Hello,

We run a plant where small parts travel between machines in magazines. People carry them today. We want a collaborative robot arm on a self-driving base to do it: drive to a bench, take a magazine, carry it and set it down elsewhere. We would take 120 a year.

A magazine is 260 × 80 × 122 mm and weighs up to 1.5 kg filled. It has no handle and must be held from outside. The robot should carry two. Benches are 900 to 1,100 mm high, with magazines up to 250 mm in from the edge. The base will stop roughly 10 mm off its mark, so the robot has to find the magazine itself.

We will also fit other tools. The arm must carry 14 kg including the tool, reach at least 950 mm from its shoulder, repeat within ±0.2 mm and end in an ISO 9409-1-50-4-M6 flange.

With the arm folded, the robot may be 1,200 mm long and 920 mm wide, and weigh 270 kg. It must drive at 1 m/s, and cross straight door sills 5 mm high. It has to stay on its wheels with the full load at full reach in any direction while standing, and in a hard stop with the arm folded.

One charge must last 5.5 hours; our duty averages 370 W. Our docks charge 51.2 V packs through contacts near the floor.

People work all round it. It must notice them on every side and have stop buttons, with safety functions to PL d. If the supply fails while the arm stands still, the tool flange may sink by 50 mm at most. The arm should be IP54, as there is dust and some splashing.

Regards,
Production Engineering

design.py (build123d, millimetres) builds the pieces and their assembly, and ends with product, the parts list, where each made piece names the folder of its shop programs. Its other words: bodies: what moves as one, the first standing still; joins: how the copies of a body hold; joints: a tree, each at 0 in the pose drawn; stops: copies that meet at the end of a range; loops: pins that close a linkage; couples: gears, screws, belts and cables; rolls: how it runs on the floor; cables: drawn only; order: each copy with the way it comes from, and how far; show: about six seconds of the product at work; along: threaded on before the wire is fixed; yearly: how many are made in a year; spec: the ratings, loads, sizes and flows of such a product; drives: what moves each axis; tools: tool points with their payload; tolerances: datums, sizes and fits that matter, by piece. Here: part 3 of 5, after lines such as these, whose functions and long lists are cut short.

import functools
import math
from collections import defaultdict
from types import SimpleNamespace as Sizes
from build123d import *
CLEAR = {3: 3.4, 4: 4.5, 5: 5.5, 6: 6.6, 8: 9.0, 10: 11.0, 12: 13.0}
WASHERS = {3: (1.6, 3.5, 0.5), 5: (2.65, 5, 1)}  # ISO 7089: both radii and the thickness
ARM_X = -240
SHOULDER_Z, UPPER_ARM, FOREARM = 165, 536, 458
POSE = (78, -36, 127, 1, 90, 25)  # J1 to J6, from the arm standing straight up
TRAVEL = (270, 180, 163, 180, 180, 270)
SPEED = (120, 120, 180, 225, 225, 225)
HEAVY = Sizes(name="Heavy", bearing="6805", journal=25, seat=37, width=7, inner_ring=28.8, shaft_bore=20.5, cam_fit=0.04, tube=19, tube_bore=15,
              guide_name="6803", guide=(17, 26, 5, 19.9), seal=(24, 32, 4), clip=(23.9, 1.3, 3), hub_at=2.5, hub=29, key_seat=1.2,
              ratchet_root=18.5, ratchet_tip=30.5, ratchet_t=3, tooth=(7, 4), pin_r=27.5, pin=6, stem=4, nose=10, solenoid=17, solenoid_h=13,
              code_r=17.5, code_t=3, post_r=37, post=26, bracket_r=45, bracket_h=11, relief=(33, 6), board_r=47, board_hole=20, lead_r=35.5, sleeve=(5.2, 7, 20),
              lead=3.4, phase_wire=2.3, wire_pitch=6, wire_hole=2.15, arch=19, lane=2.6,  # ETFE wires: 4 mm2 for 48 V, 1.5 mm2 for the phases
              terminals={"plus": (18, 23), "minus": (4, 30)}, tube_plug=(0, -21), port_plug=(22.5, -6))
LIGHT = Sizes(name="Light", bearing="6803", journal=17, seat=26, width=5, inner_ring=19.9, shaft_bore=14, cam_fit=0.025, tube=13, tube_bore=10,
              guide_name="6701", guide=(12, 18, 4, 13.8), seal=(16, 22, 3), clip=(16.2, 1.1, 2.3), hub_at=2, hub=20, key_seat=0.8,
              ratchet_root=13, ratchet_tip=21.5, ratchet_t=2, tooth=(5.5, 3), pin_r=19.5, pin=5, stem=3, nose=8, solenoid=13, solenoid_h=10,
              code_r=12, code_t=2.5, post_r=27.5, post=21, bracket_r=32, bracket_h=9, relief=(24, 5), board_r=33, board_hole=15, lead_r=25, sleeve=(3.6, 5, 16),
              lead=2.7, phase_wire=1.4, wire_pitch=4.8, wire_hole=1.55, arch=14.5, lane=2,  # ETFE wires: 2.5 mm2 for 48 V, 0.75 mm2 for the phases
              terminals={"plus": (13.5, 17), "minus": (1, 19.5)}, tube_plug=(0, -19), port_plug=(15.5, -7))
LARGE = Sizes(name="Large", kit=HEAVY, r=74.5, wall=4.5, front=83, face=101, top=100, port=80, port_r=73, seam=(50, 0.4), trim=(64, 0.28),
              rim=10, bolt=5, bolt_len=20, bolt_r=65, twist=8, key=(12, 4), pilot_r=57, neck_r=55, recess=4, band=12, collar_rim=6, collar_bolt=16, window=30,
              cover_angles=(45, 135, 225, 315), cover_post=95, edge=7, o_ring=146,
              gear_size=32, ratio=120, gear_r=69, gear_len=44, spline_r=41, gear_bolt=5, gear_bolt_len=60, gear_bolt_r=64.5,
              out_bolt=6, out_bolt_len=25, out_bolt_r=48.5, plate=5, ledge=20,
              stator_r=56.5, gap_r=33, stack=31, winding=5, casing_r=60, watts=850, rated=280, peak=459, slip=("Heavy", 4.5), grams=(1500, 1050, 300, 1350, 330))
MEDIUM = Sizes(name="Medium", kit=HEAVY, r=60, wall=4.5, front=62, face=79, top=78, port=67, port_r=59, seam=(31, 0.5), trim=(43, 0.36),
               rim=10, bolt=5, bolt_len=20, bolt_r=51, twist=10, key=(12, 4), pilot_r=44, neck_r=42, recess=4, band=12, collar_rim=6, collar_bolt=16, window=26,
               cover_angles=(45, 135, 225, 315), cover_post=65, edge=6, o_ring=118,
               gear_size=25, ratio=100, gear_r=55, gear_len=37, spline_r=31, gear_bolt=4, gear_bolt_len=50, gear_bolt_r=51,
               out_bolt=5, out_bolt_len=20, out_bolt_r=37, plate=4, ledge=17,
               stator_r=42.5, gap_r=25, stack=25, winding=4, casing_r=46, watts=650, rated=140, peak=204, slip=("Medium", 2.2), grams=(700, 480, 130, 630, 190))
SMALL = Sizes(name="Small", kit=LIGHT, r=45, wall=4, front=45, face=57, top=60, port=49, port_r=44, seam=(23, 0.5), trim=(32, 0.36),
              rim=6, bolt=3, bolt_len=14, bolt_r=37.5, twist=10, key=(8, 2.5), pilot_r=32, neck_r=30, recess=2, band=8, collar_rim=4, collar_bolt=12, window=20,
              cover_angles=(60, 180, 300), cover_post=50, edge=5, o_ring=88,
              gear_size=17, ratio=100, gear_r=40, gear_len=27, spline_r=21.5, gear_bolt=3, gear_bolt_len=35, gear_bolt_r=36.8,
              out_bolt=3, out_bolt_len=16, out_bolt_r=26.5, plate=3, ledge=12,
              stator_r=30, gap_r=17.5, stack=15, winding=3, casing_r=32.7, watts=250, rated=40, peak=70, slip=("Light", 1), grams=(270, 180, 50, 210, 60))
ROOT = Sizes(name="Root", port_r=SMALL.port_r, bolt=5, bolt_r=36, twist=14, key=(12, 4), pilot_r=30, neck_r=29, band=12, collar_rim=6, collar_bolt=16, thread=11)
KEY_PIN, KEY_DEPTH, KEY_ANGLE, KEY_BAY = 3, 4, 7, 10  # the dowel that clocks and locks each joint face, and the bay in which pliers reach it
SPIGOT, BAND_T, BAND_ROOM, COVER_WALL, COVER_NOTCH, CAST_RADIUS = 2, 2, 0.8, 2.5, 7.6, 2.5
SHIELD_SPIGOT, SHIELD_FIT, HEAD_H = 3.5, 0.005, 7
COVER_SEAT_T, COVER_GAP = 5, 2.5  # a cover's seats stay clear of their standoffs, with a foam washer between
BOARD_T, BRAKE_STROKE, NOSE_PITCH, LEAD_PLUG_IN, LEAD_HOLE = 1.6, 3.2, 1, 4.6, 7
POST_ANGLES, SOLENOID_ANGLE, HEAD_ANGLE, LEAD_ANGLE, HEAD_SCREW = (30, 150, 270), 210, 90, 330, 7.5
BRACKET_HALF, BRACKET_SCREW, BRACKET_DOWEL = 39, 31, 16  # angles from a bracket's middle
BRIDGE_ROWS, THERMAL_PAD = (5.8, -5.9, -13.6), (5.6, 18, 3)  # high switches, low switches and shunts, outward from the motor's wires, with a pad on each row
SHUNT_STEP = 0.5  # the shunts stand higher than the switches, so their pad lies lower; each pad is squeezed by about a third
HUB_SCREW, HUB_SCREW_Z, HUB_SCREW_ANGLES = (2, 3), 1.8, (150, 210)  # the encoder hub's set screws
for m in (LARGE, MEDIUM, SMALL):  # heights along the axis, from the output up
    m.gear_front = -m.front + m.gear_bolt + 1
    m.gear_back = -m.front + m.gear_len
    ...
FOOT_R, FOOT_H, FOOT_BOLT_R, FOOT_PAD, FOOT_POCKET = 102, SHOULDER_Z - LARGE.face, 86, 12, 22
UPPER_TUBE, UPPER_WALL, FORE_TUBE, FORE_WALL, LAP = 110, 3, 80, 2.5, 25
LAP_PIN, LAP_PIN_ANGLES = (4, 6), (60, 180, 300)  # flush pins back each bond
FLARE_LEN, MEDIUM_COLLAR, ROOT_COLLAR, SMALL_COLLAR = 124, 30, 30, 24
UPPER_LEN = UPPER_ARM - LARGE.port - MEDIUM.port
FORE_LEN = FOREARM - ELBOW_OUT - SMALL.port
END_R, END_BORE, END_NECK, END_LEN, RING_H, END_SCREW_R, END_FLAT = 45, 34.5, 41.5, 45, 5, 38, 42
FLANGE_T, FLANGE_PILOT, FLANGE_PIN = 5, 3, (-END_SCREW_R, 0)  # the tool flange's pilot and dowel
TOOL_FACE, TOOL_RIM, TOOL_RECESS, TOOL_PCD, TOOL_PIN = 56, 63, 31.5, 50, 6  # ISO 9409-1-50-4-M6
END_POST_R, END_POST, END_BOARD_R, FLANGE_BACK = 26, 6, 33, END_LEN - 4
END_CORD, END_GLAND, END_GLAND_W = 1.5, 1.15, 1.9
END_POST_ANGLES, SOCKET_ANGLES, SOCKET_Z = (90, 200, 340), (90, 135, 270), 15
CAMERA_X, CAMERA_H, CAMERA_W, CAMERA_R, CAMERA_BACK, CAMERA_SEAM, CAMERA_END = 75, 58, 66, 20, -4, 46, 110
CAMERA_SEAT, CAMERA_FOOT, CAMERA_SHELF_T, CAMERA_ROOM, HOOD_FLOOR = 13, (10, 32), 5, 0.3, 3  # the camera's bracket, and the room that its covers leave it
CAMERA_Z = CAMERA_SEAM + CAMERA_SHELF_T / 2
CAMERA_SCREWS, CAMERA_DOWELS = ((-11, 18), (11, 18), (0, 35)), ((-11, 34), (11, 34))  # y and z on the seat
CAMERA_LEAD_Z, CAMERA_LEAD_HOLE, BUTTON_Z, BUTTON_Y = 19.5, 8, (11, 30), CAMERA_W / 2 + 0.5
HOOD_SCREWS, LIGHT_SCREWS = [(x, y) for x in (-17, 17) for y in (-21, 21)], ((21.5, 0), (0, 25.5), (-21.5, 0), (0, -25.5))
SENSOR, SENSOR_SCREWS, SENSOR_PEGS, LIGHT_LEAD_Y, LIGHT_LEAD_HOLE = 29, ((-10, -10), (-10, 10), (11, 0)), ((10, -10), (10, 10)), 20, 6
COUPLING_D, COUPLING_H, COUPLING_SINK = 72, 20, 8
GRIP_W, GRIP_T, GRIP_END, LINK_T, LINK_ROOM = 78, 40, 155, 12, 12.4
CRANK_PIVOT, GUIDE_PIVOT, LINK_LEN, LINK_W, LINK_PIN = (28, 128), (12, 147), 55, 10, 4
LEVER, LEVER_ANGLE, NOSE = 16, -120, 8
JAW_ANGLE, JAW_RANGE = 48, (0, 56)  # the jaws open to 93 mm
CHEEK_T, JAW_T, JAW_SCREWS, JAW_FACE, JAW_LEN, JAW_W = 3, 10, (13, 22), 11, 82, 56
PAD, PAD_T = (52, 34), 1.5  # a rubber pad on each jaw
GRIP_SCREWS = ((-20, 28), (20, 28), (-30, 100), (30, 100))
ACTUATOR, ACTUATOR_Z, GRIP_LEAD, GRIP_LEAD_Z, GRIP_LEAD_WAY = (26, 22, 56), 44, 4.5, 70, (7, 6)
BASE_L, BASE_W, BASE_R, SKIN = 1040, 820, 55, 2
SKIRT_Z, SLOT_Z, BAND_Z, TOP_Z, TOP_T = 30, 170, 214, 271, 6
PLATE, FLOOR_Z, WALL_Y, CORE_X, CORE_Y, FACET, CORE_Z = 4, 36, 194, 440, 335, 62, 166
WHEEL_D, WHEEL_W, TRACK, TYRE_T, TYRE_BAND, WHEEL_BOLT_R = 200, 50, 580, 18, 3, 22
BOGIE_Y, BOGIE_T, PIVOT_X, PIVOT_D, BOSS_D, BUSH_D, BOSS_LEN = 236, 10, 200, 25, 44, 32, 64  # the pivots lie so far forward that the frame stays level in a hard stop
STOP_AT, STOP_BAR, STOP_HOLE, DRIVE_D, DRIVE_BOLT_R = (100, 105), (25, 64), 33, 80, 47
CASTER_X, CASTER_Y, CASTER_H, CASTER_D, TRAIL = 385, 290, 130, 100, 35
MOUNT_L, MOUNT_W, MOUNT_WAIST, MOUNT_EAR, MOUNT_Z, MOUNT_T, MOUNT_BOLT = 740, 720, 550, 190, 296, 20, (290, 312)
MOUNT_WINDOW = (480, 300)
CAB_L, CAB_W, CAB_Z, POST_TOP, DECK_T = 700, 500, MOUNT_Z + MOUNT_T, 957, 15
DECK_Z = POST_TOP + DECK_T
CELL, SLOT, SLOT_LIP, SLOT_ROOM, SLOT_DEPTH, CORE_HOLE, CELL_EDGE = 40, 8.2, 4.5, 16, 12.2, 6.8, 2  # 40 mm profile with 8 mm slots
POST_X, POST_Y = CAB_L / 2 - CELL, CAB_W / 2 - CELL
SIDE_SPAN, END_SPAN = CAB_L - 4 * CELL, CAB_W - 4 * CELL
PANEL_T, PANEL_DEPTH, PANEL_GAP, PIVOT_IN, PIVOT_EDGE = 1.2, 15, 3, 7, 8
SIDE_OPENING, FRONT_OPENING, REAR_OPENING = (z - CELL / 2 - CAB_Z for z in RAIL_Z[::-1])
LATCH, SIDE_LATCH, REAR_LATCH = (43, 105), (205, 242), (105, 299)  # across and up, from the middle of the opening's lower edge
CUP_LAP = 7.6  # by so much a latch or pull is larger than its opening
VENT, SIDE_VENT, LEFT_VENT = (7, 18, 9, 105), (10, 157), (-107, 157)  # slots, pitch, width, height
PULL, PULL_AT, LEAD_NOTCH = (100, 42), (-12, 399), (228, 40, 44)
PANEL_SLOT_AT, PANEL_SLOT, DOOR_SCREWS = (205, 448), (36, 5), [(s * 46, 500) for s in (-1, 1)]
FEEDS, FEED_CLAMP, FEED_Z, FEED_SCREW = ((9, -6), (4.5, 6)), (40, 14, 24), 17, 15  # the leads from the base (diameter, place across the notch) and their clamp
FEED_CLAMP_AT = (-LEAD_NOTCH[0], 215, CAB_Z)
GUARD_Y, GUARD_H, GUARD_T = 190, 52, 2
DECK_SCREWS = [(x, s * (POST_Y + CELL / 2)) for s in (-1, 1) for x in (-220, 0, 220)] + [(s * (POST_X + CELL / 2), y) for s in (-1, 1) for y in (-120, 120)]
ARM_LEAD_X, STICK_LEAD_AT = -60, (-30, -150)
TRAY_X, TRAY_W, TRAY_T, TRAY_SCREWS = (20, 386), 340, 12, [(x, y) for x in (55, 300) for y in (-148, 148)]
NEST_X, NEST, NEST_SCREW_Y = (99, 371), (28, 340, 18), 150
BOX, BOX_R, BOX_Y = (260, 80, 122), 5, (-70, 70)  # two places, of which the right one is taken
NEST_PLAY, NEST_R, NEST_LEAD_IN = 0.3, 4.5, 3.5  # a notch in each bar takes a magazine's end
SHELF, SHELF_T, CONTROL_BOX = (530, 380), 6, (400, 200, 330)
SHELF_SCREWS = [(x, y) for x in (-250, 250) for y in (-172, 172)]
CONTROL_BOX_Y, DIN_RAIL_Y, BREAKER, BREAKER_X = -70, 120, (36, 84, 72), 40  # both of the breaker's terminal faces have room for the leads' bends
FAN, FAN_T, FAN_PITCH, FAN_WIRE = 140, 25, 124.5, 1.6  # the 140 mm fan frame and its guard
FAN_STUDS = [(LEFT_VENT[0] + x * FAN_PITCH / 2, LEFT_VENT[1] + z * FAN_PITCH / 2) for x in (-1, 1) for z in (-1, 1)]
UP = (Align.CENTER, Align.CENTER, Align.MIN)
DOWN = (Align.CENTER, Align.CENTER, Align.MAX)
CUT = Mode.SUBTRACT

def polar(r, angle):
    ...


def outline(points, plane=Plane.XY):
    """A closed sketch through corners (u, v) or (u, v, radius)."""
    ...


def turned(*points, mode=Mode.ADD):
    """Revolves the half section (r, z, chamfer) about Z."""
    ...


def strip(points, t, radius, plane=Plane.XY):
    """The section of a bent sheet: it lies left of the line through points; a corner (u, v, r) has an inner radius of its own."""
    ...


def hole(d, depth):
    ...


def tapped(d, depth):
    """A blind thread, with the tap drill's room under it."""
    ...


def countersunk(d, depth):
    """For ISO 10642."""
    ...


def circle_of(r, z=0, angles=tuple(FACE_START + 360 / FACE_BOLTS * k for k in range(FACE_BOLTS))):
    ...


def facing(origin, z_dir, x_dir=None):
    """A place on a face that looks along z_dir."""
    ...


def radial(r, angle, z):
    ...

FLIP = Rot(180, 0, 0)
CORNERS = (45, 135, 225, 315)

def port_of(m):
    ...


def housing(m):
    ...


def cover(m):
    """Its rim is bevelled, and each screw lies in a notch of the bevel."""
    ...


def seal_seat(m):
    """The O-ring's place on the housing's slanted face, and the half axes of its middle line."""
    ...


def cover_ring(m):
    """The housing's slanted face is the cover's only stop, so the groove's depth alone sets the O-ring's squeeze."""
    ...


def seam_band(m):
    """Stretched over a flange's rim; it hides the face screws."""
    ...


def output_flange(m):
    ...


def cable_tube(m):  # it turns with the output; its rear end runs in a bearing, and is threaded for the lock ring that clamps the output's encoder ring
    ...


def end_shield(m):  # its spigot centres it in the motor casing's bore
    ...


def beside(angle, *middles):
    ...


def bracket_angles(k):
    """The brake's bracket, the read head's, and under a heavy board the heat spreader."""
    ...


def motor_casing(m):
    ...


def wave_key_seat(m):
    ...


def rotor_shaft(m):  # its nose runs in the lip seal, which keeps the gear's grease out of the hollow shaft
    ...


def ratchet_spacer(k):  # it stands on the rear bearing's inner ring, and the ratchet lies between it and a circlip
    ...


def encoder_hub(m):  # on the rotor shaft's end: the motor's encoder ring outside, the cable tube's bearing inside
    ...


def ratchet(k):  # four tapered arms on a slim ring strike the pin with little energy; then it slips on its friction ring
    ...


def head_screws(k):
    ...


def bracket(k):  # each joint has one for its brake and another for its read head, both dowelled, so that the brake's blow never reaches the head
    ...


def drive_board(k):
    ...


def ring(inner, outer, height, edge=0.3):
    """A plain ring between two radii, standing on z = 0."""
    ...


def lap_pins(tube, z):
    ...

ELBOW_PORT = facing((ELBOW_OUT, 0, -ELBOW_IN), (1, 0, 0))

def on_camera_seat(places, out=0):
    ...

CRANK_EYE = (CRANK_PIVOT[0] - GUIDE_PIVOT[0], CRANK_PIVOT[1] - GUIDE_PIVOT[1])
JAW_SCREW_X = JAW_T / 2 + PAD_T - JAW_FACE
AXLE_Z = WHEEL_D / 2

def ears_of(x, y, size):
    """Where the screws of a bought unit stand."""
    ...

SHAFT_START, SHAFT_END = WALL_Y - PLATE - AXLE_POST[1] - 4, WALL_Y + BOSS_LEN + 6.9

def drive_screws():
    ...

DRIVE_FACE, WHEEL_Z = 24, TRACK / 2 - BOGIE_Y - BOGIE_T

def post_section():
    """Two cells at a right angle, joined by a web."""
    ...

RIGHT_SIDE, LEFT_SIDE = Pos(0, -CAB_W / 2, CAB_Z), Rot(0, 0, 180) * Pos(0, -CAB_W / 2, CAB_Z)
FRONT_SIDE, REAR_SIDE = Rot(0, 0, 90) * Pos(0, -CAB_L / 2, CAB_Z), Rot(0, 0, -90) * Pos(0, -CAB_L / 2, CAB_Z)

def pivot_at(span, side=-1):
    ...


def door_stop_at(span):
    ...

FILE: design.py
def panel(span, height, gap=0, opening=None, vent=None, notch=None, holes=(), hole_d=CLEAR[4]):
    """A folded tray; with a gap above and below it is a door, hung on its -x side."""
    half, low, high, corner = span / 2 - PANEL_GAP, gap, height - gap, 2 * PANEL_T + 0.6
    with BuildPart() as part:
        extrude(strip([(-half, PANEL_DEPTH), (-half, 0), (half, 0), (half, PANEL_DEPTH)], PANEL_T, PANEL_T, Plane.XY.offset(low + corner)), high - low - 2 * corner)
        extrude(strip([(PANEL_DEPTH, high), (0, high), (0, low), (PANEL_DEPTH, low)], PANEL_T, PANEL_T, Plane.YZ), half - corner, both=True)
        if opening:
            with BuildSketch(Plane.XZ):
                with Locations(opening[0]):
                    RectangleRounded(opening[1][0] - CUP_LAP, opening[1][1] - CUP_LAP, 3)
                if vent:
                    with Locations(vent), GridLocations(VENT[1], 0, VENT[0], 1):
                        SlotOverall(VENT[3], VENT[2], rotation=90)
                if notch:
                    with Locations((notch[0], notch[2] / 2 + 10)):
                        RectangleRounded(*notch[1:], 6)
                    with Locations(PANEL_SLOT_AT):
                        SlotOverall(*PANEL_SLOT, rotation=90)
                for place in holes:
                    with Locations(place):
                        Circle(hole_d / 2)
            extrude(amount=-PANEL_T, mode=CUT)
        with Locations([(*pivot_at(span, s), z) for s in ((-1,) if gap else (-1, 1)) for z in (low + PANEL_T, high)]):
            hole(5.2 if gap else CLEAR[4], PANEL_T)
    return part.part


def make_side_door():
    return panel(SIDE_SPAN, SIDE_OPENING, PANEL_GAP, (SIDE_LATCH, LATCH), SIDE_VENT)


def make_rear_door():
    return panel(END_SPAN, REAR_OPENING, PANEL_GAP, (REAR_LATCH, LATCH), holes=DOOR_SCREWS)


def make_side_panel():
    return panel(SIDE_SPAN, SIDE_OPENING, 0, (PULL_AT, PULL), LEFT_VENT, LEAD_NOTCH, FAN_STUDS, 4)


def make_front_panel():
    return panel(END_SPAN, FRONT_OPENING)


def flush_cup(size, spindle=False):
    """A latch's or a pull's cup, with the panel's face at z = 0."""
    with BuildPart() as part:
        with BuildSketch():
            RectangleRounded(*size, 6)
        extrude(amount=2.5)
        with BuildSketch():
            RectangleRounded(size[0] - 8, size[1] - 8, 3)
        extrude(amount=-14)
        with BuildSketch(Plane.XY.offset(2.5)):
            RectangleRounded(size[0] - 13, size[1] - 13, 2)
        extrude(amount=-14, mode=CUT)
        if spindle:
            hole(8.1, 14)
    return part.part


def make_latch_cam():
    """Knob and spindle, with a square end."""
    with BuildPart() as part:
        turned((0, -14.1), (4, -14.1), (4, -11.4), (13, -11.4), (13, 1.5, 1), (0, 1.5))
        with Locations((0, 0, -14.1)):
            Box(5.6, 5.6, 5, align=DOWN)
        with Locations(Pos(0, 0, -19.1) * FLIP):
            hole(4, 10)
    return part.part


def make_latch_tongue():
    """It stands in the post's slot."""
    reach = SIDE_SPAN / 2 - SIDE_LATCH[0] + 4
    with BuildPart() as part:
        with BuildSketch(Plane.XY.offset(-16.1)), Locations((reach / 2 - 4.5, 0)):
            SlotOverall(reach + 9, 18)
        extrude(amount=-3)
        with Locations((0, 0, -14.1)):
            Cylinder(6, 2, align=DOWN)
            Box(5.6, 5.6, 5, align=DOWN, mode=CUT)
    return part.part


def guard(length, slots):
    """An angle that closes the gap between two rails; its origin is over the lower rail's slot."""
    back = POST_Y + CELL / 2 - GUARD_Y
    with BuildPart() as part:
        extrude(strip([(-14, 0), (back + GUARD_T, 0), (back + GUARD_T, GUARD_H)], GUARD_T, GUARD_T, Plane.YZ), length / 2 - 2, both=True)
        if slots:
            with BuildSketch(Plane.XZ.offset(-back)), Locations((0, 33)), GridLocations(147, 0, slots, 1):
                SlotOverall(102, 8)
            extrude(amount=-GUARD_T, mode=CUT)
        with Locations([(x, 0, GUARD_T) for x in guard_screws(length)]):
            hole(CLEAR[8], GUARD_T)
    return part.part


def guard_screws(length):
    return 60 - length / 2, length / 2 - 60


def make_side_guard():
    return guard(SIDE_SPAN, 3)


def make_front_guard():
    return guard(END_SPAN, 0)


POSTS = [Pos(x * POST_X, y * POST_Y, CAB_Z) * Rot(0, 0, a) for x, y, a in ((1, 1, 0), (-1, 1, 90), (-1, -1, 180), (1, -1, 270))]
POST_CORES = [post * Pos(*p) for post in POSTS for p in post_section()[1]]


def make_mounting_plate():
    x, y, waist = MOUNT_L / 2, MOUNT_W / 2, MOUNT_WAIST / 2
    corner = [(x, y, 30), (MOUNT_EAR, y, 10), (MOUNT_EAR, waist, 45)]
    half = corner + [(-p[0], *p[1:]) for p in corner[::-1]]
    with BuildPart() as part:
        with BuildSketch(Plane.XY.offset(MOUNT_Z)):
            add(outline(half + [(-p[0], -p[1], *p[2:]) for p in half]))
            RectangleRounded(*MOUNT_WINDOW, 40, mode=CUT)
        extrude(amount=MOUNT_T)
        with Locations((0, 0, CAB_Z)):
            with GridLocations(2 * MOUNT_BOLT[0], 2 * MOUNT_BOLT[1], 2, 2):
                hole(CLEAR[10], MOUNT_T)
            with Locations(*SHELF_SCREWS):
                tapped(5, 10)
        with Locations(FEED_CLAMP_AT), GridLocations(2 * FEED_SCREW, 0, 2, 1):
            tapped(4, 8)
        with Locations(POST_CORES):
            hole(CLEAR[8], MOUNT_T)
        with Locations([side * Pos(*pivot_at(span, s)) for side, span in ((LEFT_SIDE, SIDE_SPAN), (FRONT_SIDE, END_SPAN)) for s in (-1, 1)]):
            tapped(4, 8)
        for side, span in ((RIGHT_SIDE, SIDE_SPAN), (REAR_SIDE, END_SPAN)):
            with Locations(side * Pos(*pivot_at(span))):
                tapped(4, 8)
            with Locations(side * Pos(*door_stop_at(span))):
                tapped(5, 12)
    return part.part


def make_mount_spacer():
    return ring(CLEAR[10] / 2, 19.5, MOUNT_Z - TOP_Z - TOP_T, 1)


DIN_SCREWS = [(x, DIN_RAIL_Y) for x in (-90, 90)]


def make_shelf():
    with BuildPart() as part:
        with BuildSketch():
            RectangleRounded(*SHELF, 10)
            with Locations(*SHELF_SCREWS):
                Circle(CLEAR[5] / 2, mode=CUT)
            with Locations(*ears_of(0, CONTROL_BOX_Y, CONTROL_BOX)):
                Circle(2, mode=CUT)
            with Locations(*DIN_SCREWS):
                Circle(2.5, mode=CUT)
        extrude(amount=SHELF_T)
    return part.part


def make_din_rail():  # EN 60715, 35 x 7.5
    with BuildPart() as part:
        extrude(strip([(-17.5, 6.5), (-13.5, 6.5), (-13.5, 0), (13.5, 0), (13.5, 6.5), (17.5, 6.5)], 1, 0.5, Plane.YZ), 105, both=True)
        with Locations([(x, 0, 1) for x, y in DIN_SCREWS]):
            hole(CLEAR[5], 1)
    return part.part


def rail_unit(size):
    """A case whose foot clips round the DIN rail."""
    with BuildPart() as part:
        with Locations((0, 0, 4.5)):
            Box(*size, align=UP)
            Box(size[0], 33, 3, align=UP, mode=CUT)
        with Locations((0, 0, 6.5)):
            Box(size[0], 35, 1, align=UP, mode=CUT)
    return part.part


def make_fan():
    with BuildPart() as part:
        with BuildSketch():
            RectangleRounded(FAN, FAN, 6)
            Circle(FAN / 2 - 3, mode=CUT)
            Circle(24)
            with PolarLocations(FAN / 4, 7):
                Rectangle(FAN / 2 - 4, 9)
            with GridLocations(FAN_PITCH, FAN_PITCH, 2, 2):
                Circle(CLEAR[4] / 2, mode=CUT)
        extrude(amount=FAN_T)
    return part.part

def make_fan_guard():
    with BuildPart() as part:
        with BuildSketch():
            for r in range(FAN // 2 - 2, 10, -8):
                Circle(r)
                Circle(r - FAN_WIRE, mode=CUT)
            for angle in CORNERS[:2]:
                Rectangle(FAN_PITCH * math.sqrt(2), 2 * FAN_WIRE, angle)
            with GridLocations(FAN_PITCH, FAN_PITCH, 2, 2):
                Circle(CLEAR[4] / 2 + FAN_WIRE)
                Circle(CLEAR[4] / 2, mode=CUT)
        extrude(amount=FAN_WIRE)
    return part.part


def make_feed_clamp():
    with BuildPart() as part:
        Box(*FEED_CLAMP, align=UP)
        for d, x in FEEDS:
            with Locations((x, 0, FEED_Z)):
                Cylinder(d / 2, FEED_CLAMP[1], rotation=(90, 0, 0), mode=CUT)
        with Locations((0, 0, FEED_CLAMP[2])), GridLocations(2 * FEED_SCREW, 0, 2, 1):
            hole(CLEAR[4], FEED_CLAMP[2])
    return part.part


def make_deck():
    x, y, inner_x, inner_y = CAB_L / 2 - 4, CAB_W / 2 - 4, SIDE_SPAN / 2 - 1, END_SPAN / 2 - 1
    corner = [(x, inner_y, 3), (POST_X - 1, inner_y, 3), (POST_X - 1, POST_Y - 1, 3), (inner_x, POST_Y - 1, 3), (inner_x, y, 3)]
    half = corner + [(-p[0], *p[1:]) for p in corner[::-1]]
    with BuildPart() as part:
        extrude(outline(half + [(-p[0], -p[1], *p[2:]) for p in half], Plane.XY.offset(POST_TOP)), DECK_T)
        with Locations((0, 0, DECK_Z)):
            with Locations(*DECK_SCREWS):
                countersunk(8, DECK_T)
            with Locations(*TRAY_SCREWS):
                hole(6, DECK_T)
            with Locations((ARM_LEAD_X, 0), STICK_LEAD_AT):
                hole(20, DECK_T)  # M20 x 1.5
            with Locations((ARM_X, 0)):
                with Locations(circle_of(FOOT_BOLT_R, 0, CORNERS)):
                    hole(10, DECK_T)
                with Locations(circle_of(FOOT_BOLT_R, 0, (90, 270))):
                    hole(6, 9)
    return part.part


def make_tray():
    with BuildPart() as part:
        with BuildSketch(), Locations((sum(TRAY_X) / 2, 0)):
            RectangleRounded(TRAY_X[1] - TRAY_X[0], TRAY_W, 6)
        extrude(amount=TRAY_T)
        with Locations([(x, y, TRAY_T) for x, y in TRAY_SCREWS]):
            countersunk(6, TRAY_T)
        with Locations([(x, s * NEST_SCREW_Y, TRAY_T) for x in NEST_X for s in (-1, 1)]):
            hole(5, TRAY_T)
    return part.part


def make_nest_bar():
    """The front one; its notches look toward -x, and their sloping edges lead a magazine in by all four corners."""
    x, y, half = NEST[0] / 2, NEST[1] / 2, BOX[1] / 2 + NEST_PLAY
    floor = BOX[0] / 2 + NEST_PLAY - (NEST_X[1] - NEST_X[0]) / 2
    notches = [corner for at in BOX_Y[::-1] for corner in ((-x, at + half), (floor, at + half, NEST_R), (floor, at - half, NEST_R), (-x, at - half))]
    with BuildPart() as part:
        extrude(outline([(x, -y), (x, y), (-x, y), *notches, (-x, -y)]), NEST[2])
        chamfer([e for e in faces().sort_by(Axis.Z)[-1].edges() if e.center().X < x - 0.1 and abs(e.center().Y) < y - 0.1], NEST_LEAD_IN)
        with Locations((0, -NEST_SCREW_Y, NEST[2]), (0, NEST_SCREW_Y, NEST[2])):
            hole(CLEAR[5], NEST[2])
            hole(10, 6)
    return part.part


def make_magazine():
    with BuildPart() as part:
        with BuildSketch():
            RectangleRounded(*BOX[:2], BOX_R)
        extrude(amount=BOX[2])
        with Locations((0, 0, 4)), GridLocations(BOX[0] / 3 - 1, 0, 3, 1):
            Box(BOX[0] / 3 - 5, BOX[1] - 8, BOX[2] - 8, align=UP, mode=CUT)
            Box(BOX[0] / 3 - 15, BOX[1] - 18, BOX[2], align=UP, mode=CUT)
    return part.part


STICK_STOP = facing((-65, 0, 16), (-1, 0, 0))


def make_hand_control():
    """Its magnetic back is z = 0; the stop button stands on its -x end."""
    with BuildPart() as part:
        extrude(outline([(-65, -26, 8), (68, -26, 24), (68, 26, 24), (-65, 26, 8)]), 28)
        fillet(faces().sort_by(Axis.Z)[-1].edges(), 6)
        with Locations([(x, y, 28) for x, y in ((42, 0), (5, -10), (5, 10), (-20, 0))]):
            Cylinder(6, 1.5, align=UP)
        with Locations(STICK_STOP):
            hole(16, 12)
        with Locations(FLIP):
            hole(32.1, 6)
    return part.part


# ---------------------------------------------------------------- standard parts
def socket(af, top, depth):
    with BuildSketch(Plane.XY.offset(top)) as hexagon:
        RegularPolygon(af / 2, 6, major_radius=False)
    extrude(hexagon.sketch, -depth, mode=CUT)


@functools.cache
def screw(standard, d, length):
    shank = [(0, -length), (d / 2, -length, 0.1 * d)]
    with BuildPart() as part:
        if standard == "ISO4762":
            head, key = {3: (5.5, 2.5), 4: (7, 3), 5: (8.5, 4), 6: (10, 5), 8: (13, 6), 10: (16, 8)}[d]
            turned(*shank, (d / 2, 0), (head / 2, 0), (head / 2, d, 0.1 * d), (0, d))
            socket(key, d, 0.55 * d)
        elif standard == "ISO7380":
            head, key = {3: (5.7, 2), 4: (7.6, 2.5), 5: (9.5, 3), 8: (14, 5)}[d]
            turned(*shank, (d / 2, 0), (head / 2, 0), (head / 2, 0.1 * d), (0.42 * head, 0.3 * d), (0.22 * head, 0.55 * d), (0, 0.55 * d))
            socket(key, 0.55 * d, 0.35 * d)
        elif standard == "ISO10642":
            turned(*shank, (d / 2, -0.62 * d), (1.12 * d, 0), (0, 0))
            socket({3: 2, 4: 2.5, 5: 3, 6: 4, 8: 5}[d], 0, 0.45 * d)
        elif standard == "ISO4026":
            turned((0, -length), (d / 2, -length, 0.25 * d), (d / 2, 0), (0, 0))
            socket(0.45 * d, 0, 0.4 * d)
        elif standard == "ISO4017":
            turned(*shank, (d / 2, 0), (0, 0))
            af, height = {3: (5.5, 2), 5: (8, 3.5)}[d]
            with BuildSketch():
                RegularPolygon(af / 2, 6, major_radius=False)
            extrude(amount=height)
        else:  # tapping screw
            turned((0, -length), (0.3, -length), (d / 2, 2.3 - length), (d / 2, 0), (2.75, 0), (2.75, 2.4, 1), (0, 2.4))
    return part.part


@functools.cache
def dowel(d, length):
    with BuildPart() as part:
        turned((0, 0), (d / 2, 0, 0.1 * d), (d / 2, length, 0.1 * d), (0, length))
    return part.part


def stud(d, length):
    """Self-clinching; its head is flush with z = 0."""
    with BuildPart() as part:
        turned((0, 0), (d / 2, 0), (d / 2, length, 0.1 * d), (0, length))
    return part.part


def nut(d, af, height):
    with BuildPart() as part:
        with BuildSketch():
            RegularPolygon(af / 2, 6, major_radius=False)
            Circle(d / 2, mode=CUT)
        extrude(amount=height)
    return part.part


def standoff(length, stud=6):
    """M3, with a stud below and a thread above."""
    with BuildPart() as part:
        with BuildSketch():
            RegularPolygon(2.5, 6, major_radius=False)
        extrude(amount=length)
        Cylinder(1.5, stud, align=DOWN)
        with Locations((0, 0, length)):
            hole(3, min(length - 0.4, 6))
    return part.part


def make_pivot_screw():  # shoulder screw, 5 x 5 on M4
    with BuildPart() as part:
        turned((0, -11), (2, -11, 0.4), (2, -5), (2.5, -5), (2.5, 0), (4, 0), (4, 4, 0.4), (0, 4))
        socket(2.5, 4, 2.2)
    return part.part


# ---------------------------------------------------------------- the made pieces of the three joint sizes
def make_large_housing():
    return housing(LARGE)


def make_large_cover():
    return cover(LARGE)


def make_large_cover_ring():
    return cover_ring(LARGE)


def make_large_seam_band():
    return seam_band(LARGE)


def make_large_output_flange():
    return output_flange(LARGE)


def make_large_cable_tube():
    return cable_tube(LARGE)


def make_large_end_shield():
    return end_shield(LARGE)


def make_large_motor_casing():
    return motor_casing(LARGE)


def make_large_rotor_shaft():
    return rotor_shaft(LARGE)


def make_medium_housing():
    return housing(MEDIUM)


def make_medium_cover():
    return cover(MEDIUM)


def make_medium_cover_ring():
    return cover_ring(MEDIUM)


def make_medium_seam_band():
    return seam_band(MEDIUM)


def make_medium_output_flange():
    return output_flange(MEDIUM)


def make_medium_cable_tube():
    return cable_tube(MEDIUM)


def make_medium_end_shield():
    return end_shield(MEDIUM)


def make_medium_motor_casing():
    return motor_casing(MEDIUM)


def make_medium_rotor_shaft():
    return rotor_shaft(MEDIUM)


def make_small_housing():
    return housing(SMALL)


def make_small_cover():
    return cover(SMALL)


def make_small_cover_ring():
    return cover_ring(SMALL)


def make_small_seam_band():
    return seam_band(SMALL)


def make_small_output_flange():
    return output_flange(SMALL)


def make_small_cable_tube():
    return cable_tube(SMALL)


def make_small_end_shield():
    return end_shield(SMALL)


def make_small_motor_casing():
    return motor_casing(SMALL)


def make_small_rotor_shaft():
    return rotor_shaft(SMALL)


def make_heavy_ratchet():
    return ratchet(HEAVY)


def make_heavy_ratchet_spacer():
    return ratchet_spacer(HEAVY)


def make_heavy_encoder_hub():
    return encoder_hub(LARGE)


def make_heavy_bracket():
    return bracket(HEAVY)


def make_heavy_drive_board():
    return drive_board(HEAVY)


def make_light_ratchet():
    return ratchet(LIGHT)


def make_light_ratchet_spacer():
    return ratchet_spacer(LIGHT)


def make_light_encoder_hub():
    return encoder_hub(SMALL)


def make_light_bracket():
    return bracket(LIGHT)


def make_light_drive_board():
    return drive_board(LIGHT)


# ---------------------------------------------------------------- where each copy stands, and in which order it goes in
PLACES, BODIES, STANDARD = defaultdict(list), defaultdict(list, base=[]), {}
JOINS, JOINTS, STOPS, LOOPS, COUPLES, DRIVES, CABLES, GROUPS = [], [], [], [], [], [], [], []
SCREW_KINDS = {"Cap screw": "ISO4762", "Button screw": "ISO7380", "Countersunk screw": "ISO10642", "Face screw": "ISO4017", "Set screw": "ISO4026"}
ABOVE, BELOW, ORIGIN, WORLD = (0, 0, 1), (0, 0, -1), Location(), Rot(0, 0, -90)


def point(place, at=(0, 0, 0), frame=WORLD):
    return [round(v, 3) for v in (frame * place * Pos(at)).position]


def toward(place, way=ABOVE, length=1):
    return [round(v * length, 5) + 0.0 for v in ((WORLD * place * Pos(way)).position - (WORLD * place).position).normalized()]


def moves(place, *steps):
    """A way out in straight moves, each in the coordinates of place."""
    return [toward(place, step, Vector(step).length) for step in steps]


def copy_of(name, body, place):
    PLACES[name].append(WORLD * place)
    BODIES[body].append(f"{name}-{len(PLACES[name])}")
    return BODIES[body][-1]


class Stage:
    """A run of assembly steps; with a name, it is built aside and put in as one."""

    def __init__(self, name=None, body="base"):
        self.name, self.body, self.steps = name, body, []

    def step(self, copies, way, **how):
        self.steps.append({"put": copies, **({"from": way, "travel": 400} if self.steps and way and not how.get("path") else {}), **how})

    def put(self, name, places, way=ABOVE, body=None, join=None, **how):
        """Each copy comes along way, in its own coordinates; join: (the copy that it is joined to, how)."""
        many, steps, names = isinstance(places, list), defaultdict(list), []
        for place in places if many else [places]:
            names.append(copy_of(name, body or self.body, place))
            steps[tuple(toward(place, way)) if way else ()].append(names[-1])
        for direction, copies in steps.items():
            self.step(copies, list(direction), **how)
        JOINS.extend([name, *join] for name in names if join)
        return names if many else names[0]

    def unit(self, parts, way, **how):
        """The parts (name, body, place) of one bought unit go in together."""
        names = [copy_of(*part) for part in parts]
        self.step(names, toward(parts[0][2], way), **how)
        return names

    def screws(self, kind, d, length, places, body=None, **how):
        """Every screw goes in with medium-strength thread locker, which also seals those that pass through a cover."""
        name = f"{kind} M{d}x{length}"
        STANDARD[name] = f"{SCREW_KINDS[kind]} M{d}x{length}"
        return self.put(name, places, body=body, **(how if "path" in how else {"travel": length + 1, **how}))

    def dowels(self, d, length, places, **how):
        STANDARD[f"Dowel pin {d}x{length}"] = f"ISO2338 {d}x{length}"
        return self.put(f"Dowel pin {d}x{length}", places, **how)

    def add(self, group, way=None, **how):
        GROUPS.append({"group": group.name, "steps": group.steps})
        self.step(["@" + group.name], way, **how)


def hinge(name, on, body, place, way=ABOVE, **more):
    JOINTS.append({"name": name, "type": "hinge", "on": on, "moves": body, "at": point(place), "axis": toward(place, way), **more})


# The arm's frames: HOUSING and FLANGE of each joint, with z along its axis
MODULES = (LARGE, LARGE, MEDIUM, SMALL, SMALL, SMALL)
LINKS = ("base", "shoulder", "upper arm", "forearm", "wrist 1", "wrist 2", "hand")
FOOT = Pos(ARM_X, 0, DECK_Z)
HOUSING, FLANGE = [None] * 6, [None] * 6
FLANGE[0] = FOOT * Pos(0, 0, SHOULDER_Z)
HOUSING[0] = FLANGE[0] * Rot(0, 0, POSE[0] - 90)
FLANGE[1] = HOUSING[0] * port_of(LARGE) * Pos(0, 0, LARGE.face)
HOUSING[1] = FLANGE[1] * Rot(0, 0, 90 - POSE[1])
UPPER = HOUSING[1] * port_of(LARGE)
HOUSING[2] = UPPER * Pos(0, 0, UPPER_LEN) * Rot(0, 180, 0) * port_of(MEDIUM).inverse()
FLANGE[2] = HOUSING[2] * Rot(0, 0, 180 - POSE[2])
ELBOW = FLANGE[2] * Pos(0, 0, -MEDIUM.face)
FORE = ELBOW * ELBOW_PORT
HOUSING[3] = FORE * Pos(0, 0, FORE_LEN) * FLIP * port_of(SMALL).inverse()
for j, angle in ((3, POSE[3] - 90), (4, -90 - POSE[4])):
    FLANGE[j] = HOUSING[j] * Rot(0, 0, angle)
    HOUSING[j + 1] = FLANGE[j] * Pos(0, 0, -SMALL.face) * port_of(SMALL).inverse()
FLANGE[5] = HOUSING[5] * Rot(0, 0, 180 + POSE[5])
END = FLANGE[5] * Pos(0, 0, -SMALL.face) * FLIP
GRIPPER = END * Pos(0, 0, TOOL_FACE) * Rot(0, 0, -90)
OUTPUT_BODY = (LINKS[0], LINKS[1], *LINKS[3:])
HOUSING_BODY = (LINKS[1], LINKS[2], *LINKS[2:6])


def washer_screw(stage, kind, d, length, seat, body, **how):
    """A screw with its captive washer."""
    pair = Stage(f"screw with washer M{d} {len(PLACES[f'Washer M{d}']) + 1}", body)
    pair.screws(kind, d, length, seat * Pos(0, 0, WASHERS[d][2]))
    pair.put(f"Washer M{d}", seat, BELOW)
    stage.add(pair, toward(seat), **how)


def face_screws(stage, m, place, piece, collar=False):
    """A straight driver runs them into the open face, to one turn short of home. Gives the face, for twist_on."""
    rim, length, room = (m.collar_rim, m.collar_bolt, m.band + BAND_ROOM) if collar else (m.rim, m.bolt_len, m.face - m.front)
    for seat in circle_of(m.bolt_r, rim):
        washer_screw(stage, "Face screw", m.bolt, length, place * seat, stage.body, travel=length + 1)
    return Sizes(m=m, place=place, piece=piece, body=stage.body, room=room)


def twist_on(stage, group, face, side):
    """The group seats on face and pilot, and is twisted under the screws' heads. The key pin then goes in from the side and is levered home, so that nothing can twist back,
    and an open spanner gives each screw its last turn. side is 1 if the group has the keyholes, -1 if it has the screws."""
    m, (length, depth) = face.m, face.m.key
    stage.add(group, toward(face.place, (0, 0, side)), turn={"at": point(face.place), "axis": toward(face.place), "angle": -side * m.twist})
    key = face.place * Rot(0, 0, KEY_ANGLE) * Pos(m.bolt_r, 0, -depth)
    stage.dowels(KEY_PIN, length, key, body=face.body, join=(face.piece, "press"), path=moves(key, (0, 0, face.room - length + depth - 0.25), (12, 0, 0), (18, 0, 2)))


def port_lane(m):
    """Between the motor's casing and the housing's wall."""
    return (m.casing_r + m.r - m.wall) / 2 - 0.3


def coupler_at(j):
    m = MODULES[j]
    return HOUSING[j] * Pos((m.kit.lane + port_lane(m)) / 2, -m.kit.lane, m.board_z + BOARD_T + m.kit.arch)


def joint_module(j):
    """Builds joint j aside, all but its cover."""
    m, at, out, name = MODULES[j], HOUSING[j], FLANGE[j], f"J{j + 1}"
    k, size, body, turning, spinning = m.kit, m.name, HOUSING_BODY[j], OUTPUT_BODY[j], f"{name} rotor"
    up = lambda z: at * Pos(0, 0, z)

    shaft = Stage(f"{name} rotor shaft", spinning)
    spindle = shaft.put(f"{size} rotor shaft", at)
    magnets = shaft.put(f"{size} motor rotor", up(m.stack_z), join=(spindle, "glue"))
    rear, front = (shaft.unit([(f"Bearing {k.bearing} inner ring", spinning, up(z)), (f"Bearing {k.bearing} outer ring", body, up(z))], way)
                   for z, way in ((m.rear_bearing, ABOVE), (m.front_bearing, BELOW)))
    motor = Stage(f"{name} motor", body)
    casing = motor.put(f"{size} motor casing", at)
    motor.put(f"{k.name} lead sleeve", at * Pos(*polar(k.lead_r, LEAD_ANGLE), m.bracket_top - k.sleeve[2]), join=(casing, "glue"))
    motor.dowels(KEY_PIN, 2 * KEY_DEPTH, [at * p for p in circle_of(k.post_r, m.casing_top - KEY_DEPTH, beside(BRACKET_DOWEL, SOLENOID_ANGLE, HEAD_ANGLE))], join=(casing, "press"))
    windings = motor.put(f"{size} motor stator", at, BELOW, join=(casing, "glue"))
    motor.add(shaft, toward(at, BELOW))
    JOINS.extend([[rear[0], spindle, "press"], [front[0], spindle, "press"], [rear[1], casing, "glue"]])
    motor.put(f"{k.name} bearing spring", up(m.front_bearing - 1), BELOW)
    motor.put(f"{size} end shield", at, BELOW)
    # Friction ring and ratchet are pressed on with the shaft's nose standing on the anvil, so that no force passes through the bearings
    motor.put(f"{k.name} ratchet spacer", up(m.rear_bearing + k.width), body=spinning, join=(spindle, "glue"))
    slip = motor.put(f"{m.slip[0]} friction ring", up(m.ratchet_z), body=spinning, join=(spindle, "press"))
    motor.put(f"{k.name} ratchet", up(m.ratchet_z), body=spinning, join=(slip, "press"))
    motor.put(f"Circlip {k.journal}", up(m.clip_z), None, spinning, in_place="opened")
    motor.put("Wave generator key", at * wave_key_seat(m), body=spinning, join=(spindle, "press"))

    output = Stage(f"{name} output", turning)
    flange = output.put(f"{size} output flange", out)
    output.put(f"{k.name} shaft seal", out * Pos(0, 0, m.seal_z), join=(flange, "press"))
    output.put(f"{size} cable tube", out, BELOW, join=(flange, "glue"))

    module = Stage(name, body)
    shell = module.put(f"{size} housing", at)
    module.add(motor, toward(at, BELOW))
    gear = module.unit([(f"{size} flexspline", body, at), (f"{size} circular spline", turning, out), (f"{size} wave generator", spinning, at)], BELOW)
    JOINS.append([gear[2], spindle, "press"])
    module.screws("Cap screw", m.gear_bolt, m.gear_bolt_len, [at * p * FLIP for p in circle_of(m.gear_bolt_r, m.gear_front)])
    module.add(output, toward(at, BELOW))
    module.screws("Cap screw", m.out_bolt, m.out_bolt_len, [out * p * FLIP for p in circle_of(m.out_bolt_r, m.recess - m.face)], turning)
    hub = module.put(f"{k.name} encoder hub", up(m.hub_z), body=spinning)  # it comes off with its ring and bearing, and frees the ratchet
    module.screws("Set screw", *HUB_SCREW, [at * radial(k.journal / 2 - 0.25 + HUB_SCREW[1], angle, m.hub_z + HUB_SCREW_Z) for angle in HUB_SCREW_ANGLES], spinning)
    module.put(f"{k.name} motor encoder ring", up(m.motor_code), body=spinning, join=(hub, "glue"))
    guide = module.unit([(f"Tube bearing {k.guide_name} inner ring", turning, up(m.guide_z)), (f"Tube bearing {k.guide_name} outer ring", spinning, up(m.guide_z))], ABOVE)
    JOINS.append([guide[1], hub, "glue"])
    module.put(f"{k.name} output encoder ring", out * Pos(0, 0, m.output_code), body=turning)
    module.put(f"{k.name} lock ring", out * Pos(0, 0, m.lock_ring), body=turning)
    brake_side, head_side, bridge_side = (up(m.casing_top) * Rot(0, 0, angle) for angle in (SOLENOID_ANGLE, HEAD_ANGLE, LEAD_ANGLE))
    module.put(f"{k.name} bracket", [brake_side, head_side])
    if k is HEAVY:
        spreader = module.put("Heat spreader", bridge_side)  # on a film of thermal paste
        lands = [Pos(k.lead_r + row, 0, k.post - THERMAL_PAD[2] - step) for row, step in zip(BRIDGE_ROWS, (0, 0, SHUNT_STEP))]
        module.put("Thermal pad", [bridge_side * land for land in lands], join=(spreader, "glue"))
    module.screws("Cap screw", 3, 16, [at * p for p in circle_of(k.post_r, m.bracket_top, beside(BRACKET_SCREW, *bracket_angles(k)))])
    coil, head = brake_side * Pos(k.pin_r, 0, k.bracket_h), head_side * Pos(0, 0, k.bracket_h)
    brake = module.unit([(f"{k.name} brake solenoid", body, coil), (f"{k.name} brake pin", f"{name} brake pin", coil)], ABOVE)
    module.put(f"{k.name} encoder head", head)
    module.screws("Button screw", 3, 10, [head * p * Pos(0, 0, HEAD_H) for p in head_screws(k)])
    module.put(f"Standoff M3x{k.post}", [at * p for p in circle_of(k.post_r, m.casing_top, POST_ANGLES)])
    board = module.put(f"{k.name} drive board", up(m.board_z))
    module.screws("Button screw", 3, 6, [at * p for p in circle_of(k.post_r, m.board_z + BOARD_T, POST_ANGLES)])
    module.put(f"{k.name} lead bush", up(m.board_z + BOARD_T), join=(board, "press"))
    module.put("Camera coupler", coupler_at(j))
    module.put(f"Cover standoff M3x{m.cover_post}", [at * p for p in circle_of(m.cover_r, m.ledge_z, m.cover_angles)])
    port = face_screws(module, m, at * port_of(m), shell, collar=j in (1, 2, 3))

    hinge(name, LINKS[j], LINKS[j + 1], up(-m.front), (ABOVE, BELOW, BELOW, ABOVE, BELOW, ABOVE)[j], range=[-TRAVEL[j] - POSE[j], TRAVEL[j] - POSE[j]])
    hinge(spinning, body, spinning, up(m.rear_bearing))
    # The flexspline stands with the housing and the circular spline is the output, so the rotor turns once more than the reducer's ratio
    COUPLES.append({"follows": spinning, "drive": name, "ratio": (m.ratio + 1) * (-1, 1, -1, 1, -1, 1)[j], "between": [gear[2], gear[j > 1]], "unit": True})
    DRIVES.append({"joint": name, "by": [windings, magnets], "rated": m.rated, "peak": m.peak, "speed": SPEED[j], "brake": True})
    JOINTS.append({"name": f"{name} brake", "type": "slide", "on": body, "moves": f"{name} brake pin", "at": point(coil), "axis": toward(at, BELOW), "range": [0, BRAKE_STROKE], "holds_by": brake})
    STOPS.extend({"joint": f"{name} brake", "at": end, "between": brake} for end in (0, BRAKE_STROKE))
    return module, flange, port


def close_joint(stage, j):
    m, at, body = MODULES[j], HOUSING[j], HOUSING_BODY[j]
    cap = Stage(f"J{j + 1} cover", body)
    shell = cap.put(f"{m.name} cover", at)
    cap.put(f"{m.name} cover ring", at, BELOW, join=(shell, "glue"))
    cap.put(f"{m.name} cover O-ring", at * seal_seat(m)[0], BELOW)
    cap.put("Cover foam washer", [at * p for p in circle_of(m.cover_r, m.cover_seat - COVER_GAP, m.cover_angles)], BELOW, join=(shell, "glue"))
    stage.add(cap, toward(at), travel=m.top)
    for seat in circle_of(m.cover_r, m.cover_seat + COVER_SEAT_T, m.cover_angles):  # 0.2 N m draws the ring down on the housing; the foam washers seal the holes
        washer_screw(stage, "Button screw", 3, 12, at * seat, body, path=moves(at, (0, 0, 20), (-120, 0, 0)))


def arm_tube(name, d, start, end, ends):
    """ends: (module, collar's name, collar's length) at the start and at the far end. The collars are bonded in a fixture that holds them square, clocked and at length;
    the pin holes are then reamed through both, and the pins pressed in flush and touched in with paint."""
    stage, collars = Stage(name + " link", name), []
    pipe = stage.put(name.capitalize() + " tube", start * Pos(0, 0, ends[0][2]))
    for (m, piece, length), place in zip(ends, (start, end)):
        collars.append((m, place, stage.put(piece, place, BELOW, join=(pipe, "glue"))))
        stage.put("Lap pin", [place * p * Pos(0, 0, -LAP_PIN[1]) for p in lap_pins(d, length + LAP / 2)], join=(collars[-1][2], "press"))
    return stage, collars


def end_module():
    stage = Stage("end module", "hand")
    body = stage.put("End body", END)
    stage.dowels(KEY_PIN, 2 * KEY_DEPTH, END * Pos(*FLANGE_PIN, END_LEN - KEY_DEPTH - 1), join=(body, "press"))
    stage.put("Tool socket", [END * radial(END_R - 1, a, SOCKET_Z) for a in SOCKET_ANGLES])
    stage.dowels(KEY_PIN, 2 * KEY_DEPTH, [END * p for p in on_camera_seat(CAMERA_DOWELS, -KEY_DEPTH)], join=(body, "press"))
    eye, shelf = Stage("camera on its bracket", "hand"), END * Pos(CAMERA_X, 0, CAMERA_Z)
    foot = eye.put("Camera bracket", END)
    eye.put("Camera", shelf)
    eye.put("Camera light grommet", shelf * Pos(0, LIGHT_LEAD_Y, -CAMERA_SHELF_T) * FLIP, join=(foot, "press"), travel=20)
    eye.screws("Button screw", 3, 8, [shelf * Pos(*p, -CAMERA_SHELF_T) * FLIP for p in SENSOR_SCREWS])
    stage.add(eye, toward(END, (1, 0, 0)))
    stage.screws("Cap screw", 3, 16, [END * p for p in on_camera_seat(CAMERA_SCREWS, CAMERA_FOOT[0])])
    stage.put("Camera grommet", END * radial(END_FLAT + CAMERA_FOOT[0], 0, CAMERA_LEAD_Z), join=(foot, "press"), travel=20)
    rear = stage.put("Camera housing", END, BELOW)  # a bead of silicone closes its gaps to the bracket and the hood
    stage.put("Status ring", END * Pos(0, 0, END_LEN - RING_H), join=(body, "glue"), travel=30)  # clear silicone, which also closes the gap to the camera's foot
    stage.put("Tool flange O-ring", END * Pos(0, 0, END_LEN - END_GLAND / 2), travel=30)
    face = Stage("tool face", "hand")
    face.put("Tool flange", END)
    posts = [END * p * FLIP for p in circle_of(END_POST_R, FLANGE_BACK, END_POST_ANGLES)]
    face.put(f"Standoff M3x{END_POST}", posts)
    face.put("End board", END * Pos(0, 0, FLANGE_BACK - END_POST) * FLIP)
    face.screws("Button screw", 3, 6, [p * Pos(0, 0, END_POST + BOARD_T) for p in posts])
    stage.add(face, toward(END))
    stage.screws("Countersunk screw", 4, 12, [END * p for p in circle_of(END_SCREW_R, END_LEN + FLANGE_T, CORNERS)])
    stage.put("Wrist button", [END * facing((CAMERA_X, s * BUTTON_Y, z), (0, s, 0)) for s in (-1, 1) for z in BUTTON_Z], join=(rear, "glue"))
    stage.put("Camera hood", END)
    stage.put("Hood screw", [shelf * Pos(*p, HOOD_FLOOR) for p in HOOD_SCREWS])
    stage.put("Camera light", END)
    stage.put("Tapping screw", [END * Pos(CAMERA_X + x, y, CAMERA_END + 2.5) for x, y in LIGHT_SCREWS])
    return stage, face_screws(stage, SMALL, END * FLIP, body)


def nose_z(angle):
    return CRANK_PIVOT[1] + LEVER * math.cos(math.radians(angle + LEVER_ANGLE))


def grip_at(angle):
    return round(nose_z(angle) - nose_z(JAW_ANGLE), 2)


def gripper():
    stage, lid = Stage("gripper", "hand"), toward(GRIPPER, (0, -1, 0))
    body = stage.put("Gripper body", GRIPPER)
    along_y = Rot(90, 0, 0)
    stage.dowels(LINK_PIN, 24, [GRIPPER * Pos(s * x, 12, z) * along_y for s in (-1, 1) for x, z in (CRANK_PIVOT, GUIDE_PIVOT)], join=(body, "press"))
    head = GRIPPER * Pos(0, 0, nose_z(JAW_ANGLE))
    drive = Stage("gripper drive", "crosshead")
    actuator = drive.unit([("Gripper actuator", "hand", GRIPPER), ("Gripper actuator rod", "crosshead", head)], ABOVE)
    drive.put("Crosshead", head)
    stage.add(drive, lid)
    stage.put("Gripper lead boot", GRIPPER * radial(GRIP_W / 2, 180, GRIP_LEAD_Z), join=(body, "glue"), travel=20)
    JOINTS.append({"name": "grip", "type": "slide", "on": "hand", "moves": "crosshead", "at": point(head), "axis": toward(GRIPPER),
                   "range": [grip_at(a) for a in JAW_RANGE]})
    DRIVES.append({"joint": "grip", "by": actuator, "rated": 400, "peak": 600, "speed": 16, "brake": True})
    for side, turn in (("left", 0), ("right", 180)):
        at, swing = GRIPPER * Rot(0, 0, turn), Rot(0, JAW_ANGLE, 0)
        crank, guide = (at * Pos(x, 0, z) * swing for x, z in (CRANK_PIVOT, GUIDE_PIVOT))
        tip = guide * Pos(0, 0, LINK_LEN) * swing.inverse()
        finger = Stage(f"{side} finger", f"{side} jaw")
        cheek = finger.put("Finger cheek", tip * Pos(0, (LINK_ROOM + CHEEK_T) / 2, 0))
        pins = finger.dowels(LINK_PIN, 18, [tip * Pos(x, 9, z) * along_y for x, z in ((0, 0), CRANK_EYE)], join=(cheek, "press"))
        finger.put("Finger crank", crank, (0, -1, 0), f"{side} crank")
        finger.put("Finger guide link", guide, (0, -1, 0), f"{side} guide link")
        jaw = finger.put("Jaw", tip, (0, -1, 0))
        finger.put("Jaw pad", tip * facing((PAD_T - JAW_FACE, 0, JAW_LEN - 2 - PAD[1] / 2), (-1, 0, 0)), join=(jaw, "glue"), travel=20)
        finger.put("Finger cheek", tip * Pos(0, -(LINK_ROOM + CHEEK_T) / 2, 0), (0, -1, 0), join=(pins[0], "press"))
        finger.screws("Button screw", 3, 8, [tip * facing((JAW_SCREW_X, s * (LINK_ROOM / 2 + CHEEK_T), z), (0, s, 0)) for s in (-1, 1) for z in JAW_SCREWS])
        stage.add(finger, lid)
        hinge(f"{side} crank", "hand", f"{side} crank", crank, (0, 1, 0))
        hinge(f"{side} guide link", "hand", f"{side} guide link", guide, (0, 1, 0))
        hinge(f"{side} jaw", f"{side} guide link", f"{side} jaw", tip, (0, 1, 0))
        LOOPS.append({"between": [f"{side} jaw", f"{side} crank"], "at": point(crank, (0, 0, LINK_LEN)), "axis": toward(at, (0, 1, 0))})
        LOOPS.append({"between": ["crosshead", f"{side} crank"], "type": "slot", "along": toward(at, (1, 0, 0)),
                      "at": point(crank * Rot(0, LEVER_ANGLE, 0), (0, 0, LEVER)), "axis": toward(at, (0, 1, 0))})
    return stage

def arm():
    """Gives its steps, and the seam bands (size, place, the copy that each grips, body), which go on last."""
    stage, bands, collars, ports = Stage("arm"), [], [], []
    for j in range(6):
        if j == 2:
            link, ends = arm_tube("upper arm", UPPER_TUBE, UPPER, HOUSING[2] * port_of(MEDIUM), ((LARGE, "Shoulder collar", FLARE_LEN), (MEDIUM, "Elbow collar", MEDIUM_COLLAR)))
            twist_on(stage, link, ports[1], 1)
            collars += [(*end, "upper arm") for end in ends]
        if j == 3:
            bend = Stage("elbow piece", "forearm")
            piece = bend.put("Elbow piece", ELBOW)
            near, far = face_screws(bend, MEDIUM, ELBOW, piece), face_screws(bend, ROOT, FORE, piece, collar=True)
            twist_on(stage, bend, near, -1)
            link, ends = arm_tube("forearm", FORE_TUBE, FORE, HOUSING[3] * port_of(SMALL), ((ROOT, "Root collar", ROOT_COLLAR), (SMALL, "Forearm collar", SMALL_COLLAR)))
            twist_on(stage, link, far, 1)
            collars += [(*end, "forearm") for end in ends]
        module, flange, port = joint_module(j)
        ports.append(port)
        bands.append((MODULES[j], FLANGE[j] * Pos(0, 0, -MODULES[j].front - 0.5 - MODULES[j].band), flange, OUTPUT_BODY[j]))
        if j == 0:
            stage.add(module)
        elif j == 1:
            twist_on(stage, module, ports[0], 1)
        else:
            twist_on(stage, module, port, -1)
    twist_on(stage, *end_module(), -1)
    for j in range(6):
        close_joint(stage, j)
    bands += [(m, place * Pos(0, 0, BAND_ROOM / 2), piece, body) for m, place, piece, body in collars]
    stage.dowels(TOOL_PIN, 12, END * Pos(TOOL_PCD / 2, 0, TOOL_FACE - 6), body="hand", join=("Tool flange-1", "press"))
    stage.put("Gripper coupling", GRIPPER, body="hand")
    stage.screws("Cap screw", 6, 20, [GRIPPER * p for p in circle_of(TOOL_PCD / 2, COUPLING_H - COUPLING_SINK, CORNERS)], "hand")
    stage.add(gripper(), path=moves(GRIPPER, (0, 9, 0), (0, 0, 100)))
    stage.put("Gripper lid", GRIPPER, (0, -1, 0), "hand", travel=80)
    stage.screws("Cap screw", 4, 30, [GRIPPER * facing((x, 4.5 - GRIP_T / 2, z), (0, -1, 0)) for x, z in GRIP_SCREWS], "hand")
    return stage, bands


def caster(stage, name, on, x, y, holder_t):
    at = Pos(x, y, 0)
    stage.unit([("Caster stem", on, at), ("Caster fork", f"{name} fork", at), ("Caster wheel", f"{name} wheel", at * facing((-TRAIL, 0, CASTER_D / 2), (0, 1, 0)))], BELOW)
    stage.put("Caster nut", at * Pos(0, 0, CASTER_H + holder_t), body=on, travel=28 - holder_t)
    hinge(f"{name} swivel", on, f"{name} fork", at * Pos(0, 0, CASTER_H - 11))
    hinge(f"{name} wheel", f"{name} fork", f"{name} wheel", at * Pos(-TRAIL, 0, CASTER_D / 2), (0, 1, 0))


def bogie(stage, side, s):
    name, plane = f"{side} bogie", Pos(0, s * (BOGIE_Y + BOGIE_T / 2), 0)
    outward = lambda x, y, z: facing((x, s * y, z), (0, s, 0))
    group = Stage(name, name)
    plate = group.put("Bogie plate", plane)
    boss = group.put("Pivot boss", outward(PIVOT_X, WALL_Y + 3.2, AXLE_Z), join=(plate, "weld"))  # fillet welds, both sides
    group.put("Caster pad", Pos(CASTER_X, s * CASTER_Y, CASTER_H + BOGIE_T * (s < 0)) * Rot(180 * (s < 0), 0, 0), (0, 1, 0), join=(plate, "weld"))
    stop = group.put("Stop bar", outward(STOP_AT[0], BOGIE_Y + BOGIE_T + 4 - STOP_BAR[1], STOP_AT[1]), join=(plate, "weld"))
    group.put("Pivot bush", [outward(PIVOT_X, WALL_Y + 3.2, AXLE_Z) * FLIP, outward(PIVOT_X, WALL_Y + 3.2 + BOSS_LEN, AXLE_Z)], join=(boss, "press"))
    axle = outward(0, BOGIE_Y + BOGIE_T, AXLE_Z)
    motor = group.unit([("Wheel motor", name, axle), ("Wheel motor output", f"{side} wheel", axle)], ABOVE)
    group.screws("Cap screw", 6, 16, [axle * Pos(*p, 8) for p in drive_screws()])
    stage.add(group, toward(axle))
    stage.put("Shaft washer", outward(PIVOT_X, SHAFT_END, AXLE_Z))
    stage.screws("Cap screw", 10, 20, [outward(PIVOT_X, SHAFT_END + 2.5, AXLE_Z)])
    wheel = Stage(f"{side} drive wheel", f"{side} wheel")
    hub = wheel.put("Wheel hub", axle)
    tyre = wheel.unit([("Tyre band", f"{side} wheel", axle), ("Tyre", f"{side} wheel", axle)], ABOVE)
    JOINS.append([tyre[0], hub, "glue"])
    stage.add(wheel, path=moves(ORIGIN, (0, 11 * s, 0), (0, 0, -250)))
    stage.screws("Cap screw", 6, 20, [axle * p for p in circle_of(WHEEL_BOLT_R, DRIVE_FACE + 10, range(0, 360, 60))], f"{side} wheel")
    caster(stage, f"front {side} caster", name, CASTER_X, s * CASTER_Y, BOGIE_T)
    swing = round(math.degrees((STOP_HOLE - STOP_BAR[0]) / 2 / math.hypot(STOP_AT[0] - PIVOT_X, STOP_AT[1] - AXLE_Z)), 2)
    hinge(name, "base", name, Pos(PIVOT_X, s * BOGIE_Y, AXLE_Z), (0, 1, 0), range=[-swing, swing], holds_by="load")
    STOPS.extend({"joint": name, "at": end, "between": [stop, f"Frame wall-{1 + (s < 0)}"]} for end in (-swing, swing))
    hinge(f"{side} wheel", name, f"{side} wheel", Pos(0, s * TRACK / 2, AXLE_Z), (0, 1, 0))
    DRIVES.append({"joint": f"{side} wheel", "by": motor, "rated": 30, "peak": 90, "speed": 690, "brake": True})


HALF_TURN = (ORIGIN, Rot(0, 0, 180))


def on_front(y, z, x=BASE_L / 2):
    return facing((x, y, z), (1, 0, 0))


def on_rear(y, z, x=BASE_L / 2):
    return facing((-x, y, z), (-1, 0, 0))
